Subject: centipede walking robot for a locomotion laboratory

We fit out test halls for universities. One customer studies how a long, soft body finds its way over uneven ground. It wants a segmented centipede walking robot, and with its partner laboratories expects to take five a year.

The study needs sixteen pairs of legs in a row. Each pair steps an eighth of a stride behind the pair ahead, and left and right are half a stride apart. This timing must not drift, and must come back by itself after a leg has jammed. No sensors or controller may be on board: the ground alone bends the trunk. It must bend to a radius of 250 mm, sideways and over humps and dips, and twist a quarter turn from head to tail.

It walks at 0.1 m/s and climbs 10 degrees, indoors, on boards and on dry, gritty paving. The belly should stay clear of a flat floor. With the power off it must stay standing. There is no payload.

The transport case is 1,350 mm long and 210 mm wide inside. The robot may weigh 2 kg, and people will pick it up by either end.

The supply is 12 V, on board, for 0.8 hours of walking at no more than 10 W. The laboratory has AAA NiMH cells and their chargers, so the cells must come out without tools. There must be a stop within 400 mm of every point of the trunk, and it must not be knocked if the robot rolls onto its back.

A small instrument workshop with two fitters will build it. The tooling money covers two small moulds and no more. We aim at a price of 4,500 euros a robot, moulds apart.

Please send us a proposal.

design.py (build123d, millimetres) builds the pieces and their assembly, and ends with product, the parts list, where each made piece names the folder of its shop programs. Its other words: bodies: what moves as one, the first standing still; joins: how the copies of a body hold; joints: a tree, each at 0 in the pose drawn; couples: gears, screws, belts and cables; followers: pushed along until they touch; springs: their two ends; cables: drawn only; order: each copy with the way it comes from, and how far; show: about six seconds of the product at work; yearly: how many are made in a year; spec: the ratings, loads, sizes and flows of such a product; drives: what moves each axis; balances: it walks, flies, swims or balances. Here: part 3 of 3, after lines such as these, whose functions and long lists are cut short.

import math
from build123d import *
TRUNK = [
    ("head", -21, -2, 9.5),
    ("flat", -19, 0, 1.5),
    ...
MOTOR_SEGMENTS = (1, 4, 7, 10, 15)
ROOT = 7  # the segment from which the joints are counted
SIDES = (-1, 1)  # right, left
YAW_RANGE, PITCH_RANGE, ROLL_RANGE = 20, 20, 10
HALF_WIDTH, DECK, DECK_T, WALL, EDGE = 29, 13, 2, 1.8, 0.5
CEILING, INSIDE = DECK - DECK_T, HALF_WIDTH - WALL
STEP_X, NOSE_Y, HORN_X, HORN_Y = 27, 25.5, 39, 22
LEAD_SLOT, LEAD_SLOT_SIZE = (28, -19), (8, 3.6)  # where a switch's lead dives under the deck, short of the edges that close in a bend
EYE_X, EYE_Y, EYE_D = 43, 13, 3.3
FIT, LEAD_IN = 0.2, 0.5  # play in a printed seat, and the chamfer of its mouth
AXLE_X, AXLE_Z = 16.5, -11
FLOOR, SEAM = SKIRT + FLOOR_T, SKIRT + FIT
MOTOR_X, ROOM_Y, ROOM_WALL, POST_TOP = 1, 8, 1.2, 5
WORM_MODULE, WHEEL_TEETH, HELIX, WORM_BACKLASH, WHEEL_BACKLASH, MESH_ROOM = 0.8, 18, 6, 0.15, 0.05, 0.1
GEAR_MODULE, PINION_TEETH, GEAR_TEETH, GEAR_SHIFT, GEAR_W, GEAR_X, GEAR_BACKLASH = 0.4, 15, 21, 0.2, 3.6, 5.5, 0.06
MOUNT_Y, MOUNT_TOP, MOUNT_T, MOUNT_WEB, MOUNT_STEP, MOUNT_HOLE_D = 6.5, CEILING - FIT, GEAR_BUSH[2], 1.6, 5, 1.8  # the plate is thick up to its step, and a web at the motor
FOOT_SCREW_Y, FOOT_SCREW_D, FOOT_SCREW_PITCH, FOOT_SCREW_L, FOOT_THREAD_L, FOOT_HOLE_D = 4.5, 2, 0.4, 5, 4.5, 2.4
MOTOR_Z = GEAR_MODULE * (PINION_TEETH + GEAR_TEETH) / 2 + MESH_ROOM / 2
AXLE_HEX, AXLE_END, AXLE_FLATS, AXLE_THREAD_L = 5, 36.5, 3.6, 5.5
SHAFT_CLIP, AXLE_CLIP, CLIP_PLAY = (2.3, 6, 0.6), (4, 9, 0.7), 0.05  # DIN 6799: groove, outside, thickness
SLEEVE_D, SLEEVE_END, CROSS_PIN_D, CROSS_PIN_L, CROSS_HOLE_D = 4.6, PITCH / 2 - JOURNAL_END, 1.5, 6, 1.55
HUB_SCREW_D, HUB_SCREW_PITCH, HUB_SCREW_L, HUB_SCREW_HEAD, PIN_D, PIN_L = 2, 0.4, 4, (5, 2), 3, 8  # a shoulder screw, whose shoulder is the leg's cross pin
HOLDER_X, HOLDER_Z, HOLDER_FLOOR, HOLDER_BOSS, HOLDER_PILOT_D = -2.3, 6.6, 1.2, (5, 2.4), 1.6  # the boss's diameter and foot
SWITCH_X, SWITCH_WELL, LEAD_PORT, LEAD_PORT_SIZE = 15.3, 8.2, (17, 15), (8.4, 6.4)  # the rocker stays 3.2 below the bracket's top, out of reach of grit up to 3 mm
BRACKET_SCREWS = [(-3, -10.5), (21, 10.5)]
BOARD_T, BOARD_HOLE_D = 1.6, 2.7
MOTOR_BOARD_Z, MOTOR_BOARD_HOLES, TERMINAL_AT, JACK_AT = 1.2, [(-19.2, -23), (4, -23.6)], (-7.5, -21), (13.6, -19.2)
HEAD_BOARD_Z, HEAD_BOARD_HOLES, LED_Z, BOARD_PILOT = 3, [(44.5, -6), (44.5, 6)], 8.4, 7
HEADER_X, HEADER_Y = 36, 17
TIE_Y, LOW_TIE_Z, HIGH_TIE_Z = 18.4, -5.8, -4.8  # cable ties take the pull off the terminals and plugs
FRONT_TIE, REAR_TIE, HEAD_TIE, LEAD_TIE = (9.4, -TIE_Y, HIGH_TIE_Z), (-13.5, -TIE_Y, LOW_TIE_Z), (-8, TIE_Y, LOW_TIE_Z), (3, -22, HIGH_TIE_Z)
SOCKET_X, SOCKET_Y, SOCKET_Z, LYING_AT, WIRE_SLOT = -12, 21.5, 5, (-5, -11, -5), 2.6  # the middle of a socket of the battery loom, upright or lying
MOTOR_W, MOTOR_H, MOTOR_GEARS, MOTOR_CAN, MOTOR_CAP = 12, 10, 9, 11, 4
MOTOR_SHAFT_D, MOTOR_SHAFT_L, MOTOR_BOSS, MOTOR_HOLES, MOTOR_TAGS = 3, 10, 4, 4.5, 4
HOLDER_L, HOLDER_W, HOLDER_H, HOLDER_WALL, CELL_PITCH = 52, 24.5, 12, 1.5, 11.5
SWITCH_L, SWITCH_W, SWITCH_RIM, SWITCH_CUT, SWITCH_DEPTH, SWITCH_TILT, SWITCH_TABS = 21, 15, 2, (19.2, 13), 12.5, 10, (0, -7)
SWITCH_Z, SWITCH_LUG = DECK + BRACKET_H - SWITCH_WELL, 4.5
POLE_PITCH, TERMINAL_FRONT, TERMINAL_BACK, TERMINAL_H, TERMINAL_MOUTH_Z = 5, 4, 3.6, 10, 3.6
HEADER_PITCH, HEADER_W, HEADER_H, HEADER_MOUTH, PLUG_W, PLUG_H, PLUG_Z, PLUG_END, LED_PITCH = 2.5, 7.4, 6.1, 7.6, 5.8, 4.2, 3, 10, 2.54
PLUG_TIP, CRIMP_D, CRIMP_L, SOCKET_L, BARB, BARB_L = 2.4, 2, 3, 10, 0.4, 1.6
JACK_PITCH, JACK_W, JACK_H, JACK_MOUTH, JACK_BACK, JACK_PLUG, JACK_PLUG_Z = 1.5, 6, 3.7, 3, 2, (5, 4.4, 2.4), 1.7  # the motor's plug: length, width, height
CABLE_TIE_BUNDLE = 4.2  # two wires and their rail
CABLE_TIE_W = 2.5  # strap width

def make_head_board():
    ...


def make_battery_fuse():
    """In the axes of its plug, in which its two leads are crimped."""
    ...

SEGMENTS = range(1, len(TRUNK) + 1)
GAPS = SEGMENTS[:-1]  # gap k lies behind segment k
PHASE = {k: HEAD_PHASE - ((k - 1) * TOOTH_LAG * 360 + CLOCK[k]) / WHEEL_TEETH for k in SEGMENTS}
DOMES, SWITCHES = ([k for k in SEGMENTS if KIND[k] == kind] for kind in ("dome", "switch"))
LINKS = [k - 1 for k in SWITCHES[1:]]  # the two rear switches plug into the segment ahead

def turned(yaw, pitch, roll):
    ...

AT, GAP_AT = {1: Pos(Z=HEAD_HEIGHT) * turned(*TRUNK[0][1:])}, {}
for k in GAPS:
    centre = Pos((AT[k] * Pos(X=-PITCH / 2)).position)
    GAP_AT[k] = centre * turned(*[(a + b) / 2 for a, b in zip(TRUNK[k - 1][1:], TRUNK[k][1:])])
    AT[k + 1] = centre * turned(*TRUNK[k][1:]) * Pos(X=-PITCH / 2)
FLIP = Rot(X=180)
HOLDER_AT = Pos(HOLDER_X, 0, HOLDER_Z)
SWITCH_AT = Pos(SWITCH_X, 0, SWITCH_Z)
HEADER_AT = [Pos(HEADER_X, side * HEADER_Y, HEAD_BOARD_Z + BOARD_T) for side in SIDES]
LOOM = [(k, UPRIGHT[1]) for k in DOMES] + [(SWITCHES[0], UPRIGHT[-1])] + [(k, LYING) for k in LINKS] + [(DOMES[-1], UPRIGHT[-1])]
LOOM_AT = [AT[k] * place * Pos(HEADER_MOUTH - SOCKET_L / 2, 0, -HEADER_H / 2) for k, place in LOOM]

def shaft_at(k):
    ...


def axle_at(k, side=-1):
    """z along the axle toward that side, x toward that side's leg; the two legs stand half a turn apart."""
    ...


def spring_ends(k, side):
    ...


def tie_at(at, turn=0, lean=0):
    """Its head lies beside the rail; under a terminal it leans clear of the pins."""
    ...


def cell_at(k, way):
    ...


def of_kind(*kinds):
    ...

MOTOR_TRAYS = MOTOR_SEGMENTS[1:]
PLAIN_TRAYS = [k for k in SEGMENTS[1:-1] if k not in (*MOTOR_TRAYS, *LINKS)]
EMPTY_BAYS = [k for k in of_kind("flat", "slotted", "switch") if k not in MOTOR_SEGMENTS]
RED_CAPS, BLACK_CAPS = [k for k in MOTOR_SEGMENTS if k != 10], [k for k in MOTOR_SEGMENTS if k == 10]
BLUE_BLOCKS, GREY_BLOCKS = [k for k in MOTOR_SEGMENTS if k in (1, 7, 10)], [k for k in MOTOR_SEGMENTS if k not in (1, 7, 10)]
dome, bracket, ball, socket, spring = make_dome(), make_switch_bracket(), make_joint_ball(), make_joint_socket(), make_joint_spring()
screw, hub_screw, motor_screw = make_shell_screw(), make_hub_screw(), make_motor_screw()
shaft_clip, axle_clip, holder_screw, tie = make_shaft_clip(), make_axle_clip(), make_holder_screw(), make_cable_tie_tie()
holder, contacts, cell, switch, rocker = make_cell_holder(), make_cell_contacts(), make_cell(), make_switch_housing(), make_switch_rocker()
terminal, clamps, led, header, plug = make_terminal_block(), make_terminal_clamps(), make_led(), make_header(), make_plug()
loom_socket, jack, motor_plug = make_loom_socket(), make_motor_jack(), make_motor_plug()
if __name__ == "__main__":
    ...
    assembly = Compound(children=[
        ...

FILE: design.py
        *[AT[k] * tie_at(FRONT_TIE) * tie for k in MOTOR_SEGMENTS],  # Front cable tie
        *[AT[k] * tie_at(REAR_TIE, lean=20) * tie for k in MOTOR_SEGMENTS[:-1]],  # Rear cable tie
        AT[1] * tie_at(HEAD_TIE, 180) * tie,  # Head cable tie-1
        *[AT[k] * tie_at(LEAD_TIE, 180) * tie for k in LINKS],  # Lead cable tie
        AT[1] * Pos(Z=HEAD_BOARD_Z) * make_head_board(),  # Head board-1
        *[AT[1] * Pos(x, y, HEAD_BOARD_Z + BOARD_T) * screw for x, y in HEAD_BOARD_HOLES],  # Head board screw
        AT[1] * Pos(EYE_X, EYE_Y, LED_Z) * led,  # Motor lamp-1
        AT[1] * Pos(EYE_X, -EYE_Y, LED_Z) * led,  # Battery lamp-1
        *[AT[1] * place * header for place in HEADER_AT],  # Header
        *[AT[1] * place * plug for place in HEADER_AT],  # Plug
        *[place * loom_socket for place in LOOM_AT],  # Loom socket
        *[place * plug for place in LOOM_AT],  # Loom plug
        *[AT[k] * HOLDER_AT * holder for k in DOMES],  # Cell holder
        *[AT[k] * HOLDER_AT * contacts for k in DOMES],  # Cell contacts
        *[cell_at(k, way) * cell for k in DOMES for way in SIDES],  # Cell
        *[AT[k] * Pos(Z=DECK) * dome for k in DOMES],  # Dome
        *[AT[k] * HOLDER_AT * Pos(Z=HOLDER_WALL) * holder_screw for k in DOMES],  # Holder screw
        LOOM_AT[-1] * make_battery_fuse(),  # Battery fuse-1
        *[AT[k] * Pos(Z=DECK) * bracket for k in SWITCHES],  # Switch bracket
        *[AT[k] * Pos(x, y, CEILING) * FLIP * screw for k in SWITCHES for x, y in BRACKET_SCREWS],  # Bracket screw
        *[AT[k] * SWITCH_AT * switch for k in SWITCHES],  # Switch
        *[AT[k] * SWITCH_AT * Pos(Z=SWITCH_RIM / 2) * Rot(Y=SWITCH_TILT) * rocker for k in SWITCHES],  # Switch rocker
    ])


def made(name, material, finish, **more):
    return {name: {"folder": name.lower().replace(" ", "_"), "material": material, "finish": finish, **more}}


WHITE = "#f4f4f0 plastic"
GEARMOTOR = "micro metal gear motor N20, high power, 30:1, 12 V, 1100 rpm"
HOLDER = "battery holder 2 x AAA, 52 x 24.5 x 12, leads, 2.4 V"
ROCKER = "snap-in rocker switch 21 x 15, plain rocker, 1-pole on-off, solder lugs, 6 A"
TERMINAL = "screw terminal block for boards, 3-way, 5 mm pitch, 10 A"
XH_PLUG = {"bought": "keyed crimp plug XH, 2-way, 2.5 mm pitch, 3 A", "material": "pa66", "finish": "white plastic", "grams": 0.2}
TIES = ("Front cable tie", "Rear cable tie", "Head cable tie", "Lead cable tie")
PIECES = {}
for name in ("Head shell", "Flat shell", "Slotted shell", "Battery shell", "Front switch shell", "Switch shell", "Tail shell", "Head tray", "Tray", "Link tray", "Motor tray", "Tail tray", "Axle cover", "Clutch cover", "Switch bracket", "Leg hub"):
    PIECES |= made(name, "ASA", WHITE)
PIECES |= made("Dome", "ASA", "#ece7da plastic")
PIECES |= made("Leg", "TPU", "#3c3f48 rubber")  # 98 Shore A, modulus about 100 MPa
PIECES |= made("Joint spring", "TPU", "black rubber")  # 95 Shore A, modulus about 50 MPa
PIECES |= made("Joint ball", "acetal (POM)", "black plastic") | made("Joint socket", "acetal (POM)", "black plastic")
PIECES |= made("Worm shaft", "stainless steel 303", "stainless steel") | made("Tail shaft", "stainless steel 303", "stainless steel")
PIECES |= made("Leg axle", "stainless steel 303", "stainless steel", threads=[{"male": False, "d": HUB_SCREW_D, "pitch": HUB_SCREW_PITCH, "from": [0, 0, side * AXLE_END], "to": [0, 0, side * (AXLE_END - AXLE_THREAD_L)]} for side in SIDES])
PIECES |= made("Worm", "brass C360", "brass") | made("Worm wheel", "acetal (POM)", "white plastic")
PIECES |= made("Motor pinion", "brass C360", "brass") | made("Shaft gear", "acetal (POM)", "white plastic")
PIECES |= made("Drive cup", "brass C360", "brass") | made("Drive stud", "brass C360", "brass")
PIECES |= made("Clutch dog", "brass C360", "brass") | made("Clutch spring", "stainless steel 304", "stainless steel")
PIECES |= made("Motor plate", "aluminium 6061-T6", "aluminium", threads=[{"male": False, "d": FOOT_SCREW_D, "pitch": FOOT_SCREW_PITCH, "from": [side * FOOT_SCREW_Y, FLOOR - MOTOR_Z, MOUNT_T / 2],
                                                                          "to": [side * FOOT_SCREW_Y, FLOOR - MOTOR_Z + FOOT_THREAD_L, MOUNT_T / 2]} for side in SIDES])
PIECES |= made("Blank plate", "aluminium 5052-H32", "aluminium")
PIECES |= made("Motor board", "FR4", "blue plastic") | made("Head board", "FR4", "green plastic")
PIECES |= {name: {"bought": "TAPPING 2.5x8"} for name in ("Tray screw", "Board screw", "Head board screw", "Bracket screw")}
PIECES |= {name: {"bought": f"DIN6799 {clip[0]}"} for name, clip in (("Worm clip", SHAFT_CLIP), ("Wheel clip", AXLE_CLIP))}
PIECES |= {name: {"bought": f"nylon cable tie, 2.5 wide, 100 long, 80 N, drawn tight round {CABLE_TIE_BUNDLE} mm", "material": "pa66", "finish": "natural white nylon", "grams": 0.3} for name in TIES}
PIECES |= {
    "Hub screw": {"bought": "shoulder screw 3 x 8, M2, with a nylon locking patch", "material": "stainless steel 303", "finish": "blackened steel", "grams": 0.8,
                  "threads": [{"male": True, "d": HUB_SCREW_D, "pitch": HUB_SCREW_PITCH, "from": [0, 0, 0], "to": [0, 0, -HUB_SCREW_L]}]},
    "Motor screw": {"bought": "ISO7045 M1.6x3"},
    "Plate screw": {"bought": f"ISO7045 M{FOOT_SCREW_D}x{FOOT_SCREW_L}"},  # with threadlocker too
    "Holder screw": {"bought": "TAPPING 2x5"},
    "Drive pin": {"bought": f"ISO2338 {CROSS_PIN_D}x{CROSS_PIN_L}"},
    "Battery fuse": {"bought": "axial lead fuse 2.8 x 7.1, 3 A fast, 125 V", "material": "ceramic, epoxy coated", "finish": "green plastic", "grams": 0.3},

    "Shaft bush": {"bought": "flanged plain bush 3 x 4.5 x 3, flange 7.5, plastic", "material": "filled pa6 with solid lubricant", "finish": "dark grey plastic", "grams": 0.07},
    "Axle bush": {"bought": "flanged plain bush 5 x 7 x 5, flange 11, plastic", "material": "filled pa6 with solid lubricant", "finish": "dark grey plastic", "grams": 0.22},
    "Gear bush": {"bought": "plain bush 5 x 8 x 4, sintered bronze, oil-filled, ISO 2795", "material": "sintered bronze", "finish": "bronze", "grams": 0.8},
    "Thrust washer": {"bought": "shim ring 3 x 6 x 0.5, steel, DIN 988", "material": "steel strip, cold rolled", "finish": "steel", "grams": 0.083},
    "Gearmotor": {"bought": GEARMOTOR, "material": "steel", "finish": "zinc steel", "grams": 7.8, "threads": [{"male": False, "d": 1.6, "pitch": 0.35, "from": [side * MOTOR_HOLES, 0, 0], "to": [side * MOTOR_HOLES, 0, -1.5]} for side in SIDES]},
    "Motor end cap": {"bought": GEARMOTOR, "material": "pa66", "finish": "#c8204a plastic", "grams": 0.7},
    "Black motor end cap": {"bought": GEARMOTOR, "material": "pa66", "finish": "black plastic", "grams": 0.7},
    "Motor shaft": {"bought": GEARMOTOR, "material": "steel", "finish": "steel", "grams": 1.5},
    "Terminal block": {"bought": TERMINAL, "material": "pa66", "finish": "#1c48b8 plastic", "grams": 0.8},
    "Grey terminal block": {"bought": TERMINAL, "material": "pa66", "finish": "#8c929a plastic", "grams": 0.8},
    "Terminal clamps": {"bought": TERMINAL, "material": "brass, tinned", "finish": "tin", "grams": 1.9},
    "Motor lamp": {"bought": "LED 3 mm, red, 2 V 10 mA, long leads", "material": "epoxy", "finish": "#d01830 plastic", "grams": 0.15},
    "Battery lamp": {"bought": "LED 3 mm, blue, 3 V 10 mA, long leads", "material": "epoxy", "finish": "#14283c plastic", "grams": 0.15},
    "Header": {"bought": "keyed board header XH, 2-way, 2.5 mm pitch, side entry, 3 A", "material": "pa66", "finish": "white plastic", "grams": 0.3},
    "Loom socket": {"bought": "keyed snap-in crimp socket for XH plugs, 2-way, 2.5 mm pitch, 3 A", "material": "pa66", "finish": "white plastic", "grams": 0.5},
    "Plug": XH_PLUG,
    "Loom plug": XH_PLUG,
    "Motor jack": {"bought": "keyed board header ZH, 2-way, 1.5 mm pitch, side entry, surface mount, 1 A", "material": "pa66", "finish": "white plastic", "grams": 0.15},
    "Motor plug": {"bought": "keyed crimp plug ZH, 2-way, 1.5 mm pitch, 1 A", "material": "pa66", "finish": "white plastic", "grams": 0.06},
    "Cell holder": {"bought": HOLDER, "material": "black plastic", "finish": "black plastic", "grams": 4.4},
    "Cell contacts": {"bought": HOLDER, "material": "spring steel, nickel plated", "finish": "nickel", "grams": 0.7, "flexible": True},
    "Cell": {"bought": "rechargeable NiMH cell AAA, HR03, 1.2 V, 800 mAh", "material": "steel can, sleeved", "finish": "grey plastic", "grams": 12.5},
    "Switch": {"bought": ROCKER, "material": "pa66", "finish": "#1c2430 plastic", "grams": 2.8},
    "Switch rocker": {"bought": ROCKER, "material": "pa66", "finish": "#3a4654 plastic", "grams": 0.9},
}


def point(place, *xyz):
    return [round(v, 3) for v in (place * Pos(*xyz)).position]


def way(place, *xyz):
    return [round(v, 5) for v in (place * Pos(*xyz)).position - place.position]


def trunk_axis(gap):
    return way(GAP_AT[gap], 1, 0, 0)[:2] + [0]


def copies(name, segments, k, each=1):
    """The copies of a piece on segment k, where the listed segments have so many each."""
    return [f"{name}-{place * each + n + 1}" for place, segment in enumerate(segments) if segment == k for n in range(each)]


SHELLS = {"Head shell": of_kind("head"), "Flat shell": of_kind("flat"), "Slotted shell": of_kind("slotted"), "Battery shell": DOMES, "Front switch shell": SWITCHES[:1], "Switch shell": SWITCHES[1:], "Tail shell": of_kind("tail")}
WHERE = {name: (segments, each) for names, segments, each in [
    (("Worm", "Worm clip", "Leg axle", "Worm wheel", "Clutch dog", "Clutch spring", "Axle cover", "Clutch cover"), SEGMENTS, 1),
    (("Shaft bush", "Thrust washer", "Axle bush", "Wheel clip", "Leg hub", "Leg", "Hub screw"), SEGMENTS, 2),
    (("Tray screw",), SEGMENTS, 4),
    (("Tray",), PLAIN_TRAYS, 1), (("Link tray", "Lead cable tie"), LINKS, 1), (("Motor tray",), MOTOR_TRAYS, 1), (("Blank plate",), EMPTY_BAYS, 1),
    (("Joint ball", "Worm shaft", "Drive cup"), GAPS, 1), (("Joint socket", "Drive stud", "Drive pin"), SEGMENTS[1:], 1), (("Joint spring",), GAPS, 2),
    (("Head tray", "Head board", "Motor lamp", "Battery lamp", "Head cable tie"), [1], 1),
    (("Head board screw", "Header", "Plug"), [1], 2),
    (("Tail tray", "Tail shaft"), SEGMENTS[-1:], 1),
    (("Gearmotor", "Motor shaft", "Motor plate", "Motor pinion", "Shaft gear", "Gear bush", "Motor board", "Terminal clamps", "Motor jack", "Motor plug", "Front cable tie"), MOTOR_SEGMENTS, 1),
    (("Rear cable tie",), MOTOR_SEGMENTS[:-1], 1), (("Battery fuse",), DOMES[-1:], 1),
    (("Loom socket", "Loom plug"), [k for k, place in LOOM], 1),
    (("Motor screw", "Plate screw", "Board screw"), MOTOR_SEGMENTS, 2),
    (("Motor end cap",), RED_CAPS, 1), (("Black motor end cap",), BLACK_CAPS, 1),
    (("Terminal block",), BLUE_BLOCKS, 1), (("Grey terminal block",), GREY_BLOCKS, 1),
    (("Cell holder", "Cell contacts", "Holder screw", "Dome"), DOMES, 1),
    (("Cell",), DOMES, 2),
    (("Switch bracket", "Switch", "Switch rocker"), SWITCHES, 1),
    (("Bracket screw",), SWITCHES, 2),
    *[((name,), segments, 1) for name, segments in SHELLS.items()],
] for name in names}
TOPS, TRAYS, SHAFTS = tuple(SHELLS), ("Head tray", "Tray", "Link tray", "Motor tray", "Tail tray"), ("Worm shaft", "Tail shaft")
CAPS, BLOCKS = ("Motor end cap", "Black motor end cap"), ("Terminal block", "Grey terminal block")


def on(k, *names):
    return [copy for name in names for copy in copies(name, WHERE[name][0], k, WHERE[name][1])]


def one(k, *names):
    return on(k, *names)[0]


TURNING = {"shaft": (*SHAFTS, "Worm", "Worm clip", "Shaft gear", "Thrust washer", "Drive cup", "Drive stud", "Drive pin"),
           "legs": ("Leg axle", "Worm wheel", "Clutch dog", "Clutch spring", "Wheel clip", "Leg hub", "Leg", "Hub screw"), "motor": ("Motor shaft", "Motor pinion"), "switch": ("Switch rocker",)}
FIXED = [name for name in WHERE if not any(name in names for names in TURNING.values())]
OUTWARD = sorted(SEGMENTS, key=lambda k: abs(k - ROOT))
BODIES = {f"segment {k}": on(k, *FIXED) for k in OUTWARD}
BODIES |= {f"{body} {k}": on(k, *names) for body, names in TURNING.items() for k in SEGMENTS if on(k, *names)}

JOINTS, COUPLES, FOLLOWERS, JOINS, SPRINGS = [], [], [], [], []
for k in OUTWARD:
    here, ahead, left = f"segment {k}", way(AT[k], 1, 0, 0), way(AT[k], 0, 1, 0)
    if k != ROOT:
        inner = k + 1 if k < ROOT else k - 1
        gap = min(k, inner)
        yaw, pitch, roll = (a - b for a, b in zip(TRUNK[k - 1][1:], TRUNK[inner - 1][1:]))
        JOINTS.append({"name": f"trunk {gap}", "type": "ball", "on": f"segment {inner}", "moves": here, "at": point(GAP_AT[gap], 0, 0, 0), "axis": trunk_axis(gap),
                       "lifted": True, "range": {"tilt": [pitch - PITCH_RANGE, pitch + PITCH_RANGE], "lean": [yaw - YAW_RANGE, yaw + YAW_RANGE], "turn": [-ROLL_RANGE - roll, ROLL_RANGE - roll]}})
        # The line shaft: pin and slot push each other round one to one, with 2 degrees of play. A segment rolls about its span without turning it.
        ends = {gap: one(gap, "Drive cup"), gap + 1: one(gap + 1, "Drive pin")}
        FOLLOWERS.append({"joint": f"shaft {k}", "between": [ends[k], ends[inner]], "pushed": True})
        JOINS.append([*on(gap + 1, "Drive pin", "Drive stud"), "glue"])  # retaining compound
        JOINS.append([one(gap + 1, "Joint socket"), one(gap, "Joint ball"), "snap"])  # for good: about 400 N in or out; the ball then turns freely
        for side, name in zip(SIDES, on(gap, "Joint spring")):
            front, rear = spring_ends(gap, side)
            SPRINGS.append({"copy": name, "from": [f"segment {gap}", list(front)], "to": [f"segment {gap + 1}", list(rear)]})
    JOINTS.append({"name": f"shaft {k}", "type": "hinge", "on": here, "moves": f"shaft {k}", "at": point(AT[k], 0, 0, 0), "axis": ahead})
    JOINTS.append({"name": f"legs {k}", "type": "hinge", "on": here, "moves": f"legs {k}", "at": point(AT[k], AXLE_X, 0, AXLE_Z), "axis": left})
    COUPLES.append({"follows": f"legs {k}", "drive": f"shaft {k}", "ratio": -1 / WHEEL_TEETH, "between": on(k, "Worm wheel", "Worm")})
    JOINS += [[clip, one(k, *SHAFTS), "snap"] for clip in on(k, "Worm clip")] + [[clip, one(k, "Leg axle"), "snap"] for clip in on(k, "Wheel clip")]
    JOINS += [[name, one(k, *TRAYS), "tie"] for name in on(k, *TIES)] + [[name, one(k, *TRAYS), "snap"] for name in on(k, "Loom socket")]
    JOINS += [[*pair, "snap"] for names in (("Plug", "Header"), ("Loom plug", "Loom socket"), ("Motor plug", "Motor jack"), ("Dome", "Battery shell")) for pair in zip(*[on(k, name) for name in names])]
    if k in MOTOR_SEGMENTS:
        JOINTS.append({"name": f"motor {k}", "type": "hinge", "on": here, "moves": f"motor {k}", "at": point(AT[k], MOTOR_X, 0, MOTOR_Z), "axis": ahead})
        pair = [("shaft", "Shaft gear", GEAR_TEETH), ("motor", "Motor pinion", PINION_TEETH)][::1 if k == ROOT else -1]
        COUPLES.append({"follows": f"{pair[0][0]} {k}", "drive": f"{pair[1][0]} {k}", "ratio": -pair[1][2] / pair[0][2], "between": on(k, pair[0][1], pair[1][1])})
        JOINS.append([*on(k, "Gear bush", "Motor plate"), "press"])
        # The shaft's flat carries the torque; retaining compound keeps the pinion on, since the gearmotor bears no pressing.
        JOINS += [[*on(k, "Motor pinion", "Motor shaft"), "glue"], *[[*on(k, name, "Motor board"), "solder"] for name in ("Terminal clamps", "Motor jack")]]
    if k in SWITCHES:
        JOINTS.append({"name": f"switch {k}", "type": "hinge", "on": here, "moves": f"switch {k}", "at": point(AT[k] * SWITCH_AT, 0, 0, SWITCH_RIM / 2), "axis": left, "range": [-2 * SWITCH_TILT, 0], "holds_by": on(k, "Switch rocker", "Switch")})
        JOINS.append([*on(k, "Switch", "Switch bracket"), "snap"])
JOINS += [[name, one(1, "Head board"), "solder"] for name in on(1, "Motor lamp", "Battery lamp", "Header")]
JOINS.append([one(DOMES[-1], "Battery fuse"), on(DOMES[-1], "Loom plug")[-1], "crimp"])


def put(names, place=None, side=None, travel=30):
    names = [names] if isinstance(names, str) else names
    return {"put": names, "from": way(place, *side), "travel": travel} if side else {"put": names}


def group(name, *steps):
    return {"group": name, "steps": [step for step in steps if step.get("put", True)]}


FRONT, BACK, LEFT, RIGHT, ABOVE, BELOW = (1, 0, 0), (-1, 0, 0), (0, 1, 0), (0, -1, 0), (0, 0, 1), (0, 0, -1)


def tied(names):
    return {"put": names, "in_place": "tied"}


ORDER = []
for k in GAPS:  # each joint is built and greased on the bench: the socket snaps over the ball, which shuts cup and stud in
    front, rear = AT[k], AT[k + 1]
    ORDER.append(group(f"joint {k}", put(on(k + 1, "Drive stud")), put(on(k + 1, "Drive pin"), shaft_at(k + 1), ABOVE, 8), put(on(k, "Drive cup"), front, FRONT, 8),
                       put(on(k, "Joint ball"), front, FRONT, 15), put(on(k + 1, "Joint socket"), rear, BACK, 15)))
# The trunk grows from the head, a segment at a time, so that every span is shut in by its tray before the next goes on. The axle ahead is pinned through its rear guide,
# and the new one through its front guide; its tray then seats only if the coupling is the right way round, and the legs lag by 45 degrees. The pins come out again.
for k in SEGMENTS:
    at, washers, bushes, axle_bushes = AT[k], on(k, "Thrust washer"), on(k, "Shaft bush"), on(k, "Axle bush")
    if k in MOTOR_SEGMENTS:
        ORDER.append(group(f"motor {k}", put(on(k, "Motor plate")), put(on(k, "Gear bush"), at, FRONT, 6), put(on(k, "Gearmotor", *CAPS, "Motor shaft"), at, BACK, 15),
                           put(on(k, "Motor screw"), at, FRONT, 10), put(on(k, "Motor pinion"), at, FRONT, 10)))
    ORDER.append(group(f"worm shaft {k}", put(on(k, *SHAFTS)), put(on(k, "Shaft gear"), at, FRONT, 36), put(on(k, "Worm clip"), at, ABOVE, 8), put(on(k, "Worm"), at, FRONT, 32),
                       put([f"@motor {k}"] * (k in MOTOR_SEGMENTS), at, BACK, 46),
                       put(washers[0], at, BACK, 12), put(washers[1], at, FRONT, 18), put(bushes[0], at, BACK, 12), put(bushes[1], at, FRONT, 18)))
    ORDER.append(put(f"@worm shaft {k}", at, BACK, 12) if k > 1 else put(f"@worm shaft {k}"))
    if k in GAPS:
        ORDER.append(put(f"@joint {k}", at, BACK, 12))
    ORDER.append(group(f"axle {k}", put(on(k, "Leg axle")), put(on(k, "Clutch dog"), at, LEFT, 45), put(on(k, "Worm wheel"), at, RIGHT, 45), put(on(k, "Clutch spring"), at, LEFT, 35),
                       put(on(k, "Wheel clip"), axle_at(k), BACK, 12), put(axle_bushes[0], at, RIGHT, 15), put(axle_bushes[1], at, LEFT, 15)))
    ORDER += [group(f"tray {k}", put(on(k, *TRAYS)), put(f"@axle {k}", at, ABOVE), put(on(k, "Axle cover", "Clutch cover"), at, ABOVE, 15)), put(f"@tray {k}", at, BELOW)]
    if k in MOTOR_SEGMENTS:
        ORDER.append(put(on(k, "Plate screw"), at, BELOW, 20))
    if k > 1:
        ORDER.append(put(on(k - 1, "Joint spring"), GAP_AT[k - 1], ABOVE, 25))
LOOM_PLUGS = [f"Loom plug-{n + 1}" for n in range(len(LOOM))]
ORDER += [put(f"Loom socket-{n + 1}", AT[k], ABOVE, 12) for n, (k, _) in enumerate(LOOM)] + [put(on(k, "Blank plate"), AT[k], ABOVE) for k in EMPTY_BAYS]
for k in MOTOR_SEGMENTS:
    at = AT[k]
    ORDER += [group(f"board {k}", put(on(k, "Motor board")), put(on(k, "Motor jack"), at, ABOVE, 10), put(on(k, *BLOCKS, "Terminal clamps"), at, ABOVE, 10)),
              tied(on(k, *TIES)), put(f"@board {k}", at, ABOVE, 20), put(on(k, "Board screw"), at, ABOVE, 12), put(on(k, "Motor plug"), at, BACK, JACK_MOUTH + 2 * FIT)]
ORDER += [group("lamps", put(on(1, "Head board")), put(on(1, "Motor lamp", "Battery lamp", "Header"), AT[1], ABOVE, 10)), put("@lamps", AT[1], ABOVE, 15),
          put(on(1, "Head board screw"), AT[1], ABOVE, 12), put(on(1, "Plug"), AT[1], BACK, 7)]
for k in SEGMENTS[::-1]:  # the shells close it from the tail; a switch's lead is soldered, threaded and given its plug on the bench, and plugged in once its shell is on
    at = AT[k]
    if k in SWITCHES:
        ORDER += [group(f"bracket {k}", put(on(k, "Switch bracket")), put(on(k, "Switch", "Switch rocker"), at, ABOVE)),
                  group(f"shell {k}", put(on(k, *TOPS)), put(f"@bracket {k}", at, ABOVE, 10), put(on(k, "Bracket screw"), at, BELOW))]
    ORDER += [put(f"@shell {k}" if k in SWITCHES else on(k, *TOPS), at, ABOVE, 40), put(on(k, "Tray screw"), at, BELOW, 20)]
    if k in SWITCHES:
        n = len(DOMES) + SWITCHES.index(k)
        ORDER.append(put(LOOM_PLUGS[n], LOOM_AT[n], BACK, 6))
    if k - 1 in LINKS:
        ORDER.append(tied(on(k - 1, "Lead cable tie")))
ORDER += [group("fuse", put(LOOM_PLUGS[-1]), put("Battery fuse-1", LOOM_AT[-1], BACK, 6)), put("@fuse", LOOM_AT[-1], BACK, 12)]
for k, name in zip(DOMES, LOOM_PLUGS):
    at = AT[k]
    ORDER += [put(on(k, "Cell holder", "Cell contacts"), at, ABOVE, 15), put(on(k, "Holder screw"), at, ABOVE, 20), put(name, at, ABOVE, 12), put(on(k, "Cell"), at, ABOVE, 15), put(on(k, "Dome"), at, ABOVE, 20)]
for k in SEGMENTS:
    for side, hub_name, leg_name, screw_name in zip(SIDES, on(k, "Leg hub"), on(k, "Leg"), on(k, "Hub screw")):
        at = axle_at(k, side)
        ORDER += [put(hub_name, at, ABOVE, 10), put(leg_name, at, FRONT, 14), put(screw_name, at, ABOVE, 20)]

# Wire ways in a segment's own axes, as a point and the way that the wire runs there
WIRE_D, MOTOR_WIRE_D, BEND, LANE, INNER_LANE, PAIR, SLACK = 1.4, 1, 4.4, 17.6, 15.8, 1.6, 7.5
MOUTH_Y, MOUTH_Z = TERMINAL_AT[1] + 2, MOTOR_BOARD_Z + BOARD_T + TERMINAL_MOUTH_Z
BUS_POLE, GROUND_POLE = TERMINAL_AT[0] + POLE_PITCH, TERMINAL_AT[0]
PLUG_MOUTH, TAG_X, TAB_Z = HEADER_X - PLUG_END + 2, MOTOR_X - MOTOR_GEARS - MOTOR_CAN - MOTOR_CAP - 0.8, SWITCH_Z - SWITCH_DEPTH - SWITCH_LUG + 1.5
LIVE_Z = HEAD_BOARD_Z + BOARD_T + PLUG_Z  # across the gaps the wires run above the springs
RETURN_Z = LIVE_Z - PAIR
SOCKET_TAIL, PLUG_TOP = SOCKET_L / 2 - 2, SOCKET_L / 2 + PLUG_END - HEADER_MOUTH - 2  # from a socket's middle to the crimps
CROSSINGS = {1: (-2.8, -5.8), -1: (-1.2, -7.4)}  # x and z at which the wire of each pin crosses a bay, under the shaft


def backward(route):
    return [(at, tuple(-v for v in heading)) for at, heading in route[::-1]]


def lane(side, z, y):
    """Through a whole segment, past the bulkheads and along y between them; the wave is slack for a joint."""
    return [((x, side * across, z - dip), BACK) for x, across, dip in ((STEP_X, LANE, 0), (14, y, SLACK), (0, y, 0), (-14, y, SLACK), (-STEP_X, LANE, 0))]


def to_front(z):
    """Up from the floor, over the clutch's cover, where it lies slack, and into the far lane."""
    return [((9.5, SOCKET_Y, z - SLACK - 1.5), (1, 0, 0.6)), ((17, SOCKET_Y - 2, z - SLACK + 1), (1, -0.25, 0.6)), ((STEP_X, LANE, z), FRONT)]


def to_rear(z):
    """Out of the far cradle's slot at that height, and up into the far lane."""
    return [((SOCKET_X - 1.5 * BEND, SOCKET_Y, z), BACK), ((-STEP_X, LANE + PAIR / 2, LIVE_Z - 3), (-1, -0.3, 0.9))]


def from_socket(side, pin, end, z):
    """Down from the front (1) or rear pin of an upright socket, and level toward that end."""
    x, y = SOCKET_X + pin * HEADER_PITCH / 2, side * SOCKET_Y
    return [((x, y, SOCKET_Z - SOCKET_TAIL), BELOW), ((x, y, z + BEND), BELOW), ((x + end * BEND, y, z), (end, 0, 0))]


def across(pin, lying=False):
    """From a pin of the near socket to the bay's far side."""
    (x, z), y = CROSSINGS[pin], -SOCKET_Y
    if lying:
        start = [((LYING_AT[0], LYING_AT[1] + reach, LYING_AT[2] + pin * HEADER_PITCH / 2), LEFT) for reach in (SOCKET_TAIL, SOCKET_L / 2 + ROOM_WALL)]
    else:
        start = from_socket(-1, pin, 1, z) + [((x - BEND, y, z), FRONT), ((x, y + BEND, z), LEFT)]
    return start + [((x, SOCKET_Y - BEND, z), LEFT)]


def turning(pin, end):
    """On from that crossing along the far side, toward that end."""
    x, z = CROSSINGS[pin]
    return [((x + end * BEND, SOCKET_Y, z), (end, 0, 0))]


def holder_lead(pole):
    """From the plus (1) or minus eyelet in the holder's front, round its far corner, back along the deck and over into its plug."""
    out, z, pin = WIRE_D * (pole < 0), DECK + WIRE_D / 2, SOCKET_X + pole * HEADER_PITCH / 2
    x, y, top = HOLDER_X + HOLDER_L / 2 + WIRE_D / 2, INNER_LANE - BEND, SOCKET_Z + PLUG_TOP + 2
    return [((x, pole * CELL_PITCH / 2, z), LEFT), ((x + out, y, z), LEFT), ((x - BEND, INNER_LANE + out, z), BACK), ((8, INNER_LANE + out, z), BACK),
            ((pin + BEND, SOCKET_Y - 2 * BEND + 0.4, top + BEND - out), BACK), ((pin, SOCKET_Y - BEND, top + BEND), LEFT), ((pin, SOCKET_Y, top), BELOW), ((pin, SOCKET_Y, top - 2), BELOW)]


def out_of_port(core):
    """From a lug of the switch, up beside its body; core 1 is the front one."""
    x, z = LEAD_PORT[0] + (core - 1) * WIRE_D / 2 - 1, DECK + LEAD_PORT[1]
    return [((SWITCH_X + SWITCH_TABS[core < 0], -1.5, TAB_Z), (0, -1, -0.2)), ((x + (core - 1), -7.8, TAB_Z + 5.5), (0.3 * (core < 0), -0.1, 1)), ((x, -11.6, z), (-0.1, -1, 0.5))]


def port_to_window(core):
    x, top, shift = SOCKET_X + core * HEADER_PITCH / 2, SOCKET_Z + PLUG_TOP, core * WIRE_D / 2
    return out_of_port(core) + [((13.5 + shift, -15.5 - shift, 34), (-0.5, -0.3, 0.9)), ((5, -17.5 - shift, 36), (-1, -0.15, -0.7)), ((-5, -20 - shift, 22), (-0.8, -0.15, -1)),
                                ((x, -SOCKET_Y, top + 2), BELOW), ((x, -SOCKET_Y, top), BELOW)]


def port_to_gap(core):
    """In a bow down the bracket's flank and through the deck's slot; it crosses the joint under both decks, over the near lane's wires."""
    shift, (x, y) = core * WIRE_D / 2, LEAD_SLOT
    return out_of_port(core) + [((15 + shift, -15.6, 28.2), (-0.1, -1, -0.45)), ((15.5 + shift, y + shift / 2, 22.5), (0.3, -0.15, -1)), ((x - 6, y + shift, 15.4), (1, 0, -0.6)),
                                ((x, y + shift, DECK - DECK_T / 2), (1, 0, -0.6)), ((x + 6, y + shift + 0.5, CEILING - 1.2), (1, 0.1, 0))]


def gap_to_plug(core):
    """Forward along the flank, down through a loop that is the joint's slack, back through its tie, and round into the plug."""
    (x, y, _), top, low = LEAD_TIE, LIVE_Z - 1 + core * PAIR / 2, LEAD_TIE[2] - core * PAIR / 2
    y, pin = y - PAIR / 2, LYING_AT[2] - core * HEADER_PITCH / 2
    return [((-STEP_X - 1, core * WIRE_D / 2 - LANE, LIVE_Z + PAIR), (1, -0.1, 0)), ((-12, y, top), FRONT), ((x + BEND, y, top), FRONT), ((x + BEND + (top - low) / 2, y, (top + low) / 2), BELOW),
            ((x + BEND, y, low), BACK), ((LYING_AT[0] + BEND, y, low), BACK), ((LYING_AT[0], y + BEND, pin), LEFT), ((LYING_AT[0], LYING_AT[1] - PLUG_TOP, pin), LEFT)]


def to_terminal(pole, z, end):
    """From the near lane at that end, under the motor board and round its inner edge into a pole."""
    x, top, y = pole + end * WIRE_D / 2, MOUTH_Z - WIRE_D / 2, BEND - LANE
    r = (top - z) / 2
    return [((x + end * BEND, -LANE, z), (-end, 0, 0)), ((x, y, z), LEFT), ((x, y + r, z + r), ABOVE), ((x, y, top), RIGHT), ((x, MOUTH_Y, top), RIGHT)]


def to_motor_plug(pin, z):
    """Forward beside the motor at that height, then over the terminal's wires and outside the pillar."""
    y, x = JACK_AT[1] + pin * JACK_PITCH / 2, JACK_AT[0] - JACK_PLUG[0]
    return [((TAG_X + 3.4, -7.4, z), FRONT), ((-13, -7.4, z), FRONT), ((-6, -12, z), (1, -1, 0)), ((1, -15.6, z - 1), (1, -0.4, -0.5)), ((x + 1.5, y, MOTOR_BOARD_Z + BOARD_T + JACK_PLUG_Z), FRONT)]


MOTOR_LEADS = [("red", [((TAG_X, -MOTOR_TAGS, MOTOR_Z), RIGHT)] + to_motor_plug(-1, MOTOR_Z + 0.8)),
               ("black", [((TAG_X, MOTOR_TAGS, MOTOR_Z), ABOVE), ((TAG_X, 0.8, 10.4), RIGHT), ((TAG_X, -3.8, 10.4), RIGHT)] + to_motor_plug(1, 10))]


def wire(d, colour, *routes):
    """routes: (segment, way through it), one after the other."""
    return {"d": d, "finish": f"{colour} plastic", "through": [[f"segment {k}", point(AT[k], *at), way(AT[k], *Vector(heading).normalized())] for k, route in routes for at, heading in route]}


def between(first, last, route):
    return [(k, route) for k in range(first + 1, last)]


def from_plug(side, pin, z):
    """From a plug of the head board down over the trough's cover at that height; pin 1 is the outer one."""
    return [((PLUG_MOUTH, side * (HEADER_Y + pin * HEADER_PITCH / 2), LIVE_Z), BACK), ((FRONT_TIE[0] + 3, side * LANE, z), BACK)]


def from_battery_plug(pin, height):
    """Through the head and its cable tie into the far lane."""
    x, z = HEAD_TIE[0], LOW_TIE_Z + pin * PAIR / 2
    return from_plug(1, pin, z + 3.6) + [(at, BACK) for at in ((x + 2, LANE, z), (x - 2, LANE, z), (-STEP_X, LANE, height))]


# Electrics. There is no controller, brake, encoder or sensor: the line shaft times the legs.
# Battery rail: ten NiMH AAA cells of 800 mAh in series under the five domes, 12 V, and 11 V under load; they come out to be charged. 0.85 A on the level, 1 A up 10 degrees,
#   2.6 A with all motors stalled. Cells, contacts and wires make 1.2 ohm, so a short draws 8 to 11 A, fresh or spent, and opens the 3 A fuse at the last holder's minus at once.
#   The rail is one loom in the trays. Each holder, the fuse and each of the three rocker switches (6 A) plugs into a keyed socket of it (3 A). The switches are in series,
#   so that any one of them is the stop. The loom ends at plug J1 (3 A) of the head board.
# Motor rail: the same voltage from plug J2 of the head board, behind its 1.1 A resettable fuse, as a blue and a black wire of 0.33 mm2 (AWG 22) on the near side, looped through the five motor boards.
#   The dark blue eye shows that the battery rail is live, the red eye that the motor rail is.
# Motors 1, 4, 7, 10 and 15: 0.17 A walking, and 0.52 A each when all stall, which gives 25 mN m; each plugs into its board (1 A), behind a 0.25 A resettable fuse, with a capacitor and a diode.
CABLES = [wire(MOTOR_WIRE_D, colour, (k, route)) for k in MOTOR_SEGMENTS for colour, route in MOTOR_LEADS]
for colour, pole, height, pin in (("blue", BUS_POLE, LIVE_Z, -1), ("black", GROUND_POLE, RETURN_Z, 1)):
    high, low = (z - pin * PAIR / 2 for z in (HIGH_TIE_Z, LOW_TIE_Z))
    arriving = [((FRONT_TIE[0] - CABLE_TIE_W / 2, -LANE, high), BACK)] + to_terminal(pole, low, 1)
    CABLES.append(wire(WIRE_D, colour, (1, from_plug(-1, pin, high) + arriving)))
    for a, b in zip(MOTOR_SEGMENTS, MOTOR_SEGMENTS[1:]):
        straight = lane(-1, height, INNER_LANE)
        leaving = backward(to_terminal(pole, low, -1)) + [((REAR_TIE[0] - CABLE_TIE_W / 2, -LANE, low), BACK), straight[-1]]
        CABLES.append(wire(WIRE_D, colour, (a, leaving), *between(a, b, straight), (b, [straight[0], ((FRONT_TIE[0] + 3, -LANE, high), BACK)] + arriving)))
CABLES += [wire(WIRE_D, colour, (k, holder_lead(pole))) for k in DOMES for colour, pole in (("red", 1), ("black", -1))]
CABLES += [wire(WIRE_D, "#24384c", (SWITCHES[0], port_to_window(core))) for core in SIDES]
CABLES += [wire(WIRE_D, "#24384c", (k + 1, port_to_gap(core)), (k, gap_to_plug(core))) for k in LINKS for core in SIDES]
FAR_LANE, LEVEL = lane(1, LIVE_Z, SOCKET_Y), SOCKET_Z - SOCKET_L / 2 - BEND
HOLDER_IN, HOLDER_OUT = backward(from_socket(1, 1, 1, LEVEL) + to_front(LIVE_Z)), from_socket(1, -1, -1, LEVEL) + to_rear(LEVEL)[1:]
HOLDER_ON = from_socket(1, -1, 1, CROSSINGS[1][1]) + backward(turning(1, -1))  # from a holder's minus to the near socket of the same segment


def switch_in(lying):
    return backward(across(1, lying) + turning(1, 1) + to_front(LIVE_Z))


def switch_out(lying):
    return across(-1, lying) + turning(-1, -1) + to_rear(CROSSINGS[-1][1])


CABLES += [wire(WIRE_D, "red", *routes) for routes in (
    [(1, from_battery_plug(1, LIVE_Z)), (2, FAR_LANE), (3, HOLDER_IN)],
    [(3, HOLDER_OUT), (4, FAR_LANE), (5, switch_in(False))],
    [(5, switch_out(False)), (6, switch_in(True))],
    [(6, switch_out(True)), (7, FAR_LANE), (8, HOLDER_IN)],
    [(8, HOLDER_OUT), (9, HOLDER_IN)],
    [(9, HOLDER_OUT), (10, FAR_LANE), (11, HOLDER_IN)],
    [(11, HOLDER_ON + backward(across(1, True)))],
    [(11, switch_out(True)), (12, FAR_LANE), (13, HOLDER_IN)],
    [(13, HOLDER_ON + backward(across(1)))],
)]
CABLES.append(wire(WIRE_D, "black", (1, from_battery_plug(-1, RETURN_Z)), *between(1, DOMES[-1], lane(1, RETURN_Z, INNER_LANE)), (DOMES[-1], backward(across(-1) + turning(-1, 1) + to_front(RETURN_Z)))))


SWAY, HEAVE, ROCK = 5, 3, -3  # yaw, pitch and roll of a segment as its legs turn


def stride(angle):
    """The legs have turned on by this angle, and the trunk follows in the wave that they drive."""
    move, swing = {f"motor {ROOT}": angle * WHEEL_TEETH * GEAR_TEETH / PINION_TEETH}, {}
    for k in SEGMENTS:
        share, pose = min(abs(k - ROOT) / 4, 1), TRUNK[k - 1][1:]
        once, twice = (share * (math.sin(math.radians(n * (PHASE[k] + angle))) - math.sin(math.radians(n * PHASE[k]))) for n in (1, -2))
        swing[k] = turned(pose[0] + SWAY * once, pose[1] + HEAVE * twice, pose[2] + ROCK * once) * turned(*pose).inverse()
    for gap in GAPS:
        inner, outer = (gap, gap + 1)[::1 if gap >= ROOT else -1]
        axes = Location(Plane((0, 0, 0), x_dir=Vector(trunk_axis(gap)).cross(Vector(ABOVE)), z_dir=trunk_axis(gap)))
        bend = (axes.inverse() * swing[inner].inverse() * swing[outer] * axes).orientation
        move |= {f"trunk {gap}.{name}": round(value, 1) for name, value in zip(("tilt", "lean", "turn"), bend)}
    return {"move": move, "seconds": 0.45, "steady": True}


product = {
    "name": "Centipede walking robot",
    "yearly": 5,
    "pieces": PIECES,
    "bodies": BODIES,
    "joins": JOINS,
    "joints": JOINTS,
    "couples": COUPLES,
    "followers": FOLLOWERS,
    "springs": SPRINGS,
    "cables": CABLES,
    "drives": [{"joint": f"motor {k}", "by": on(k, "Gearmotor", "Motor shaft"), "rated": 0.009, "peak": 0.025, "speed": 6600} for k in MOTOR_SEGMENTS],
    "balances": True,  # it walks, and lifts its feet in turn; it has no balance control, and rests on its legs without power
    "order": ORDER,
    "show": [stride(angle) for angle in range(30, 361, 30)] + [{"move": {f"switch {SWITCHES[0]}": -2 * SWITCH_TILT}, "seconds": 0.5}],
    "spec": {"grams": 1500, "volts": 12, "watts": 10, "run_hours": 0.8, "loads": [{"joint": f"legs {ROOT}", "newton_metres": 0.1}]},
}
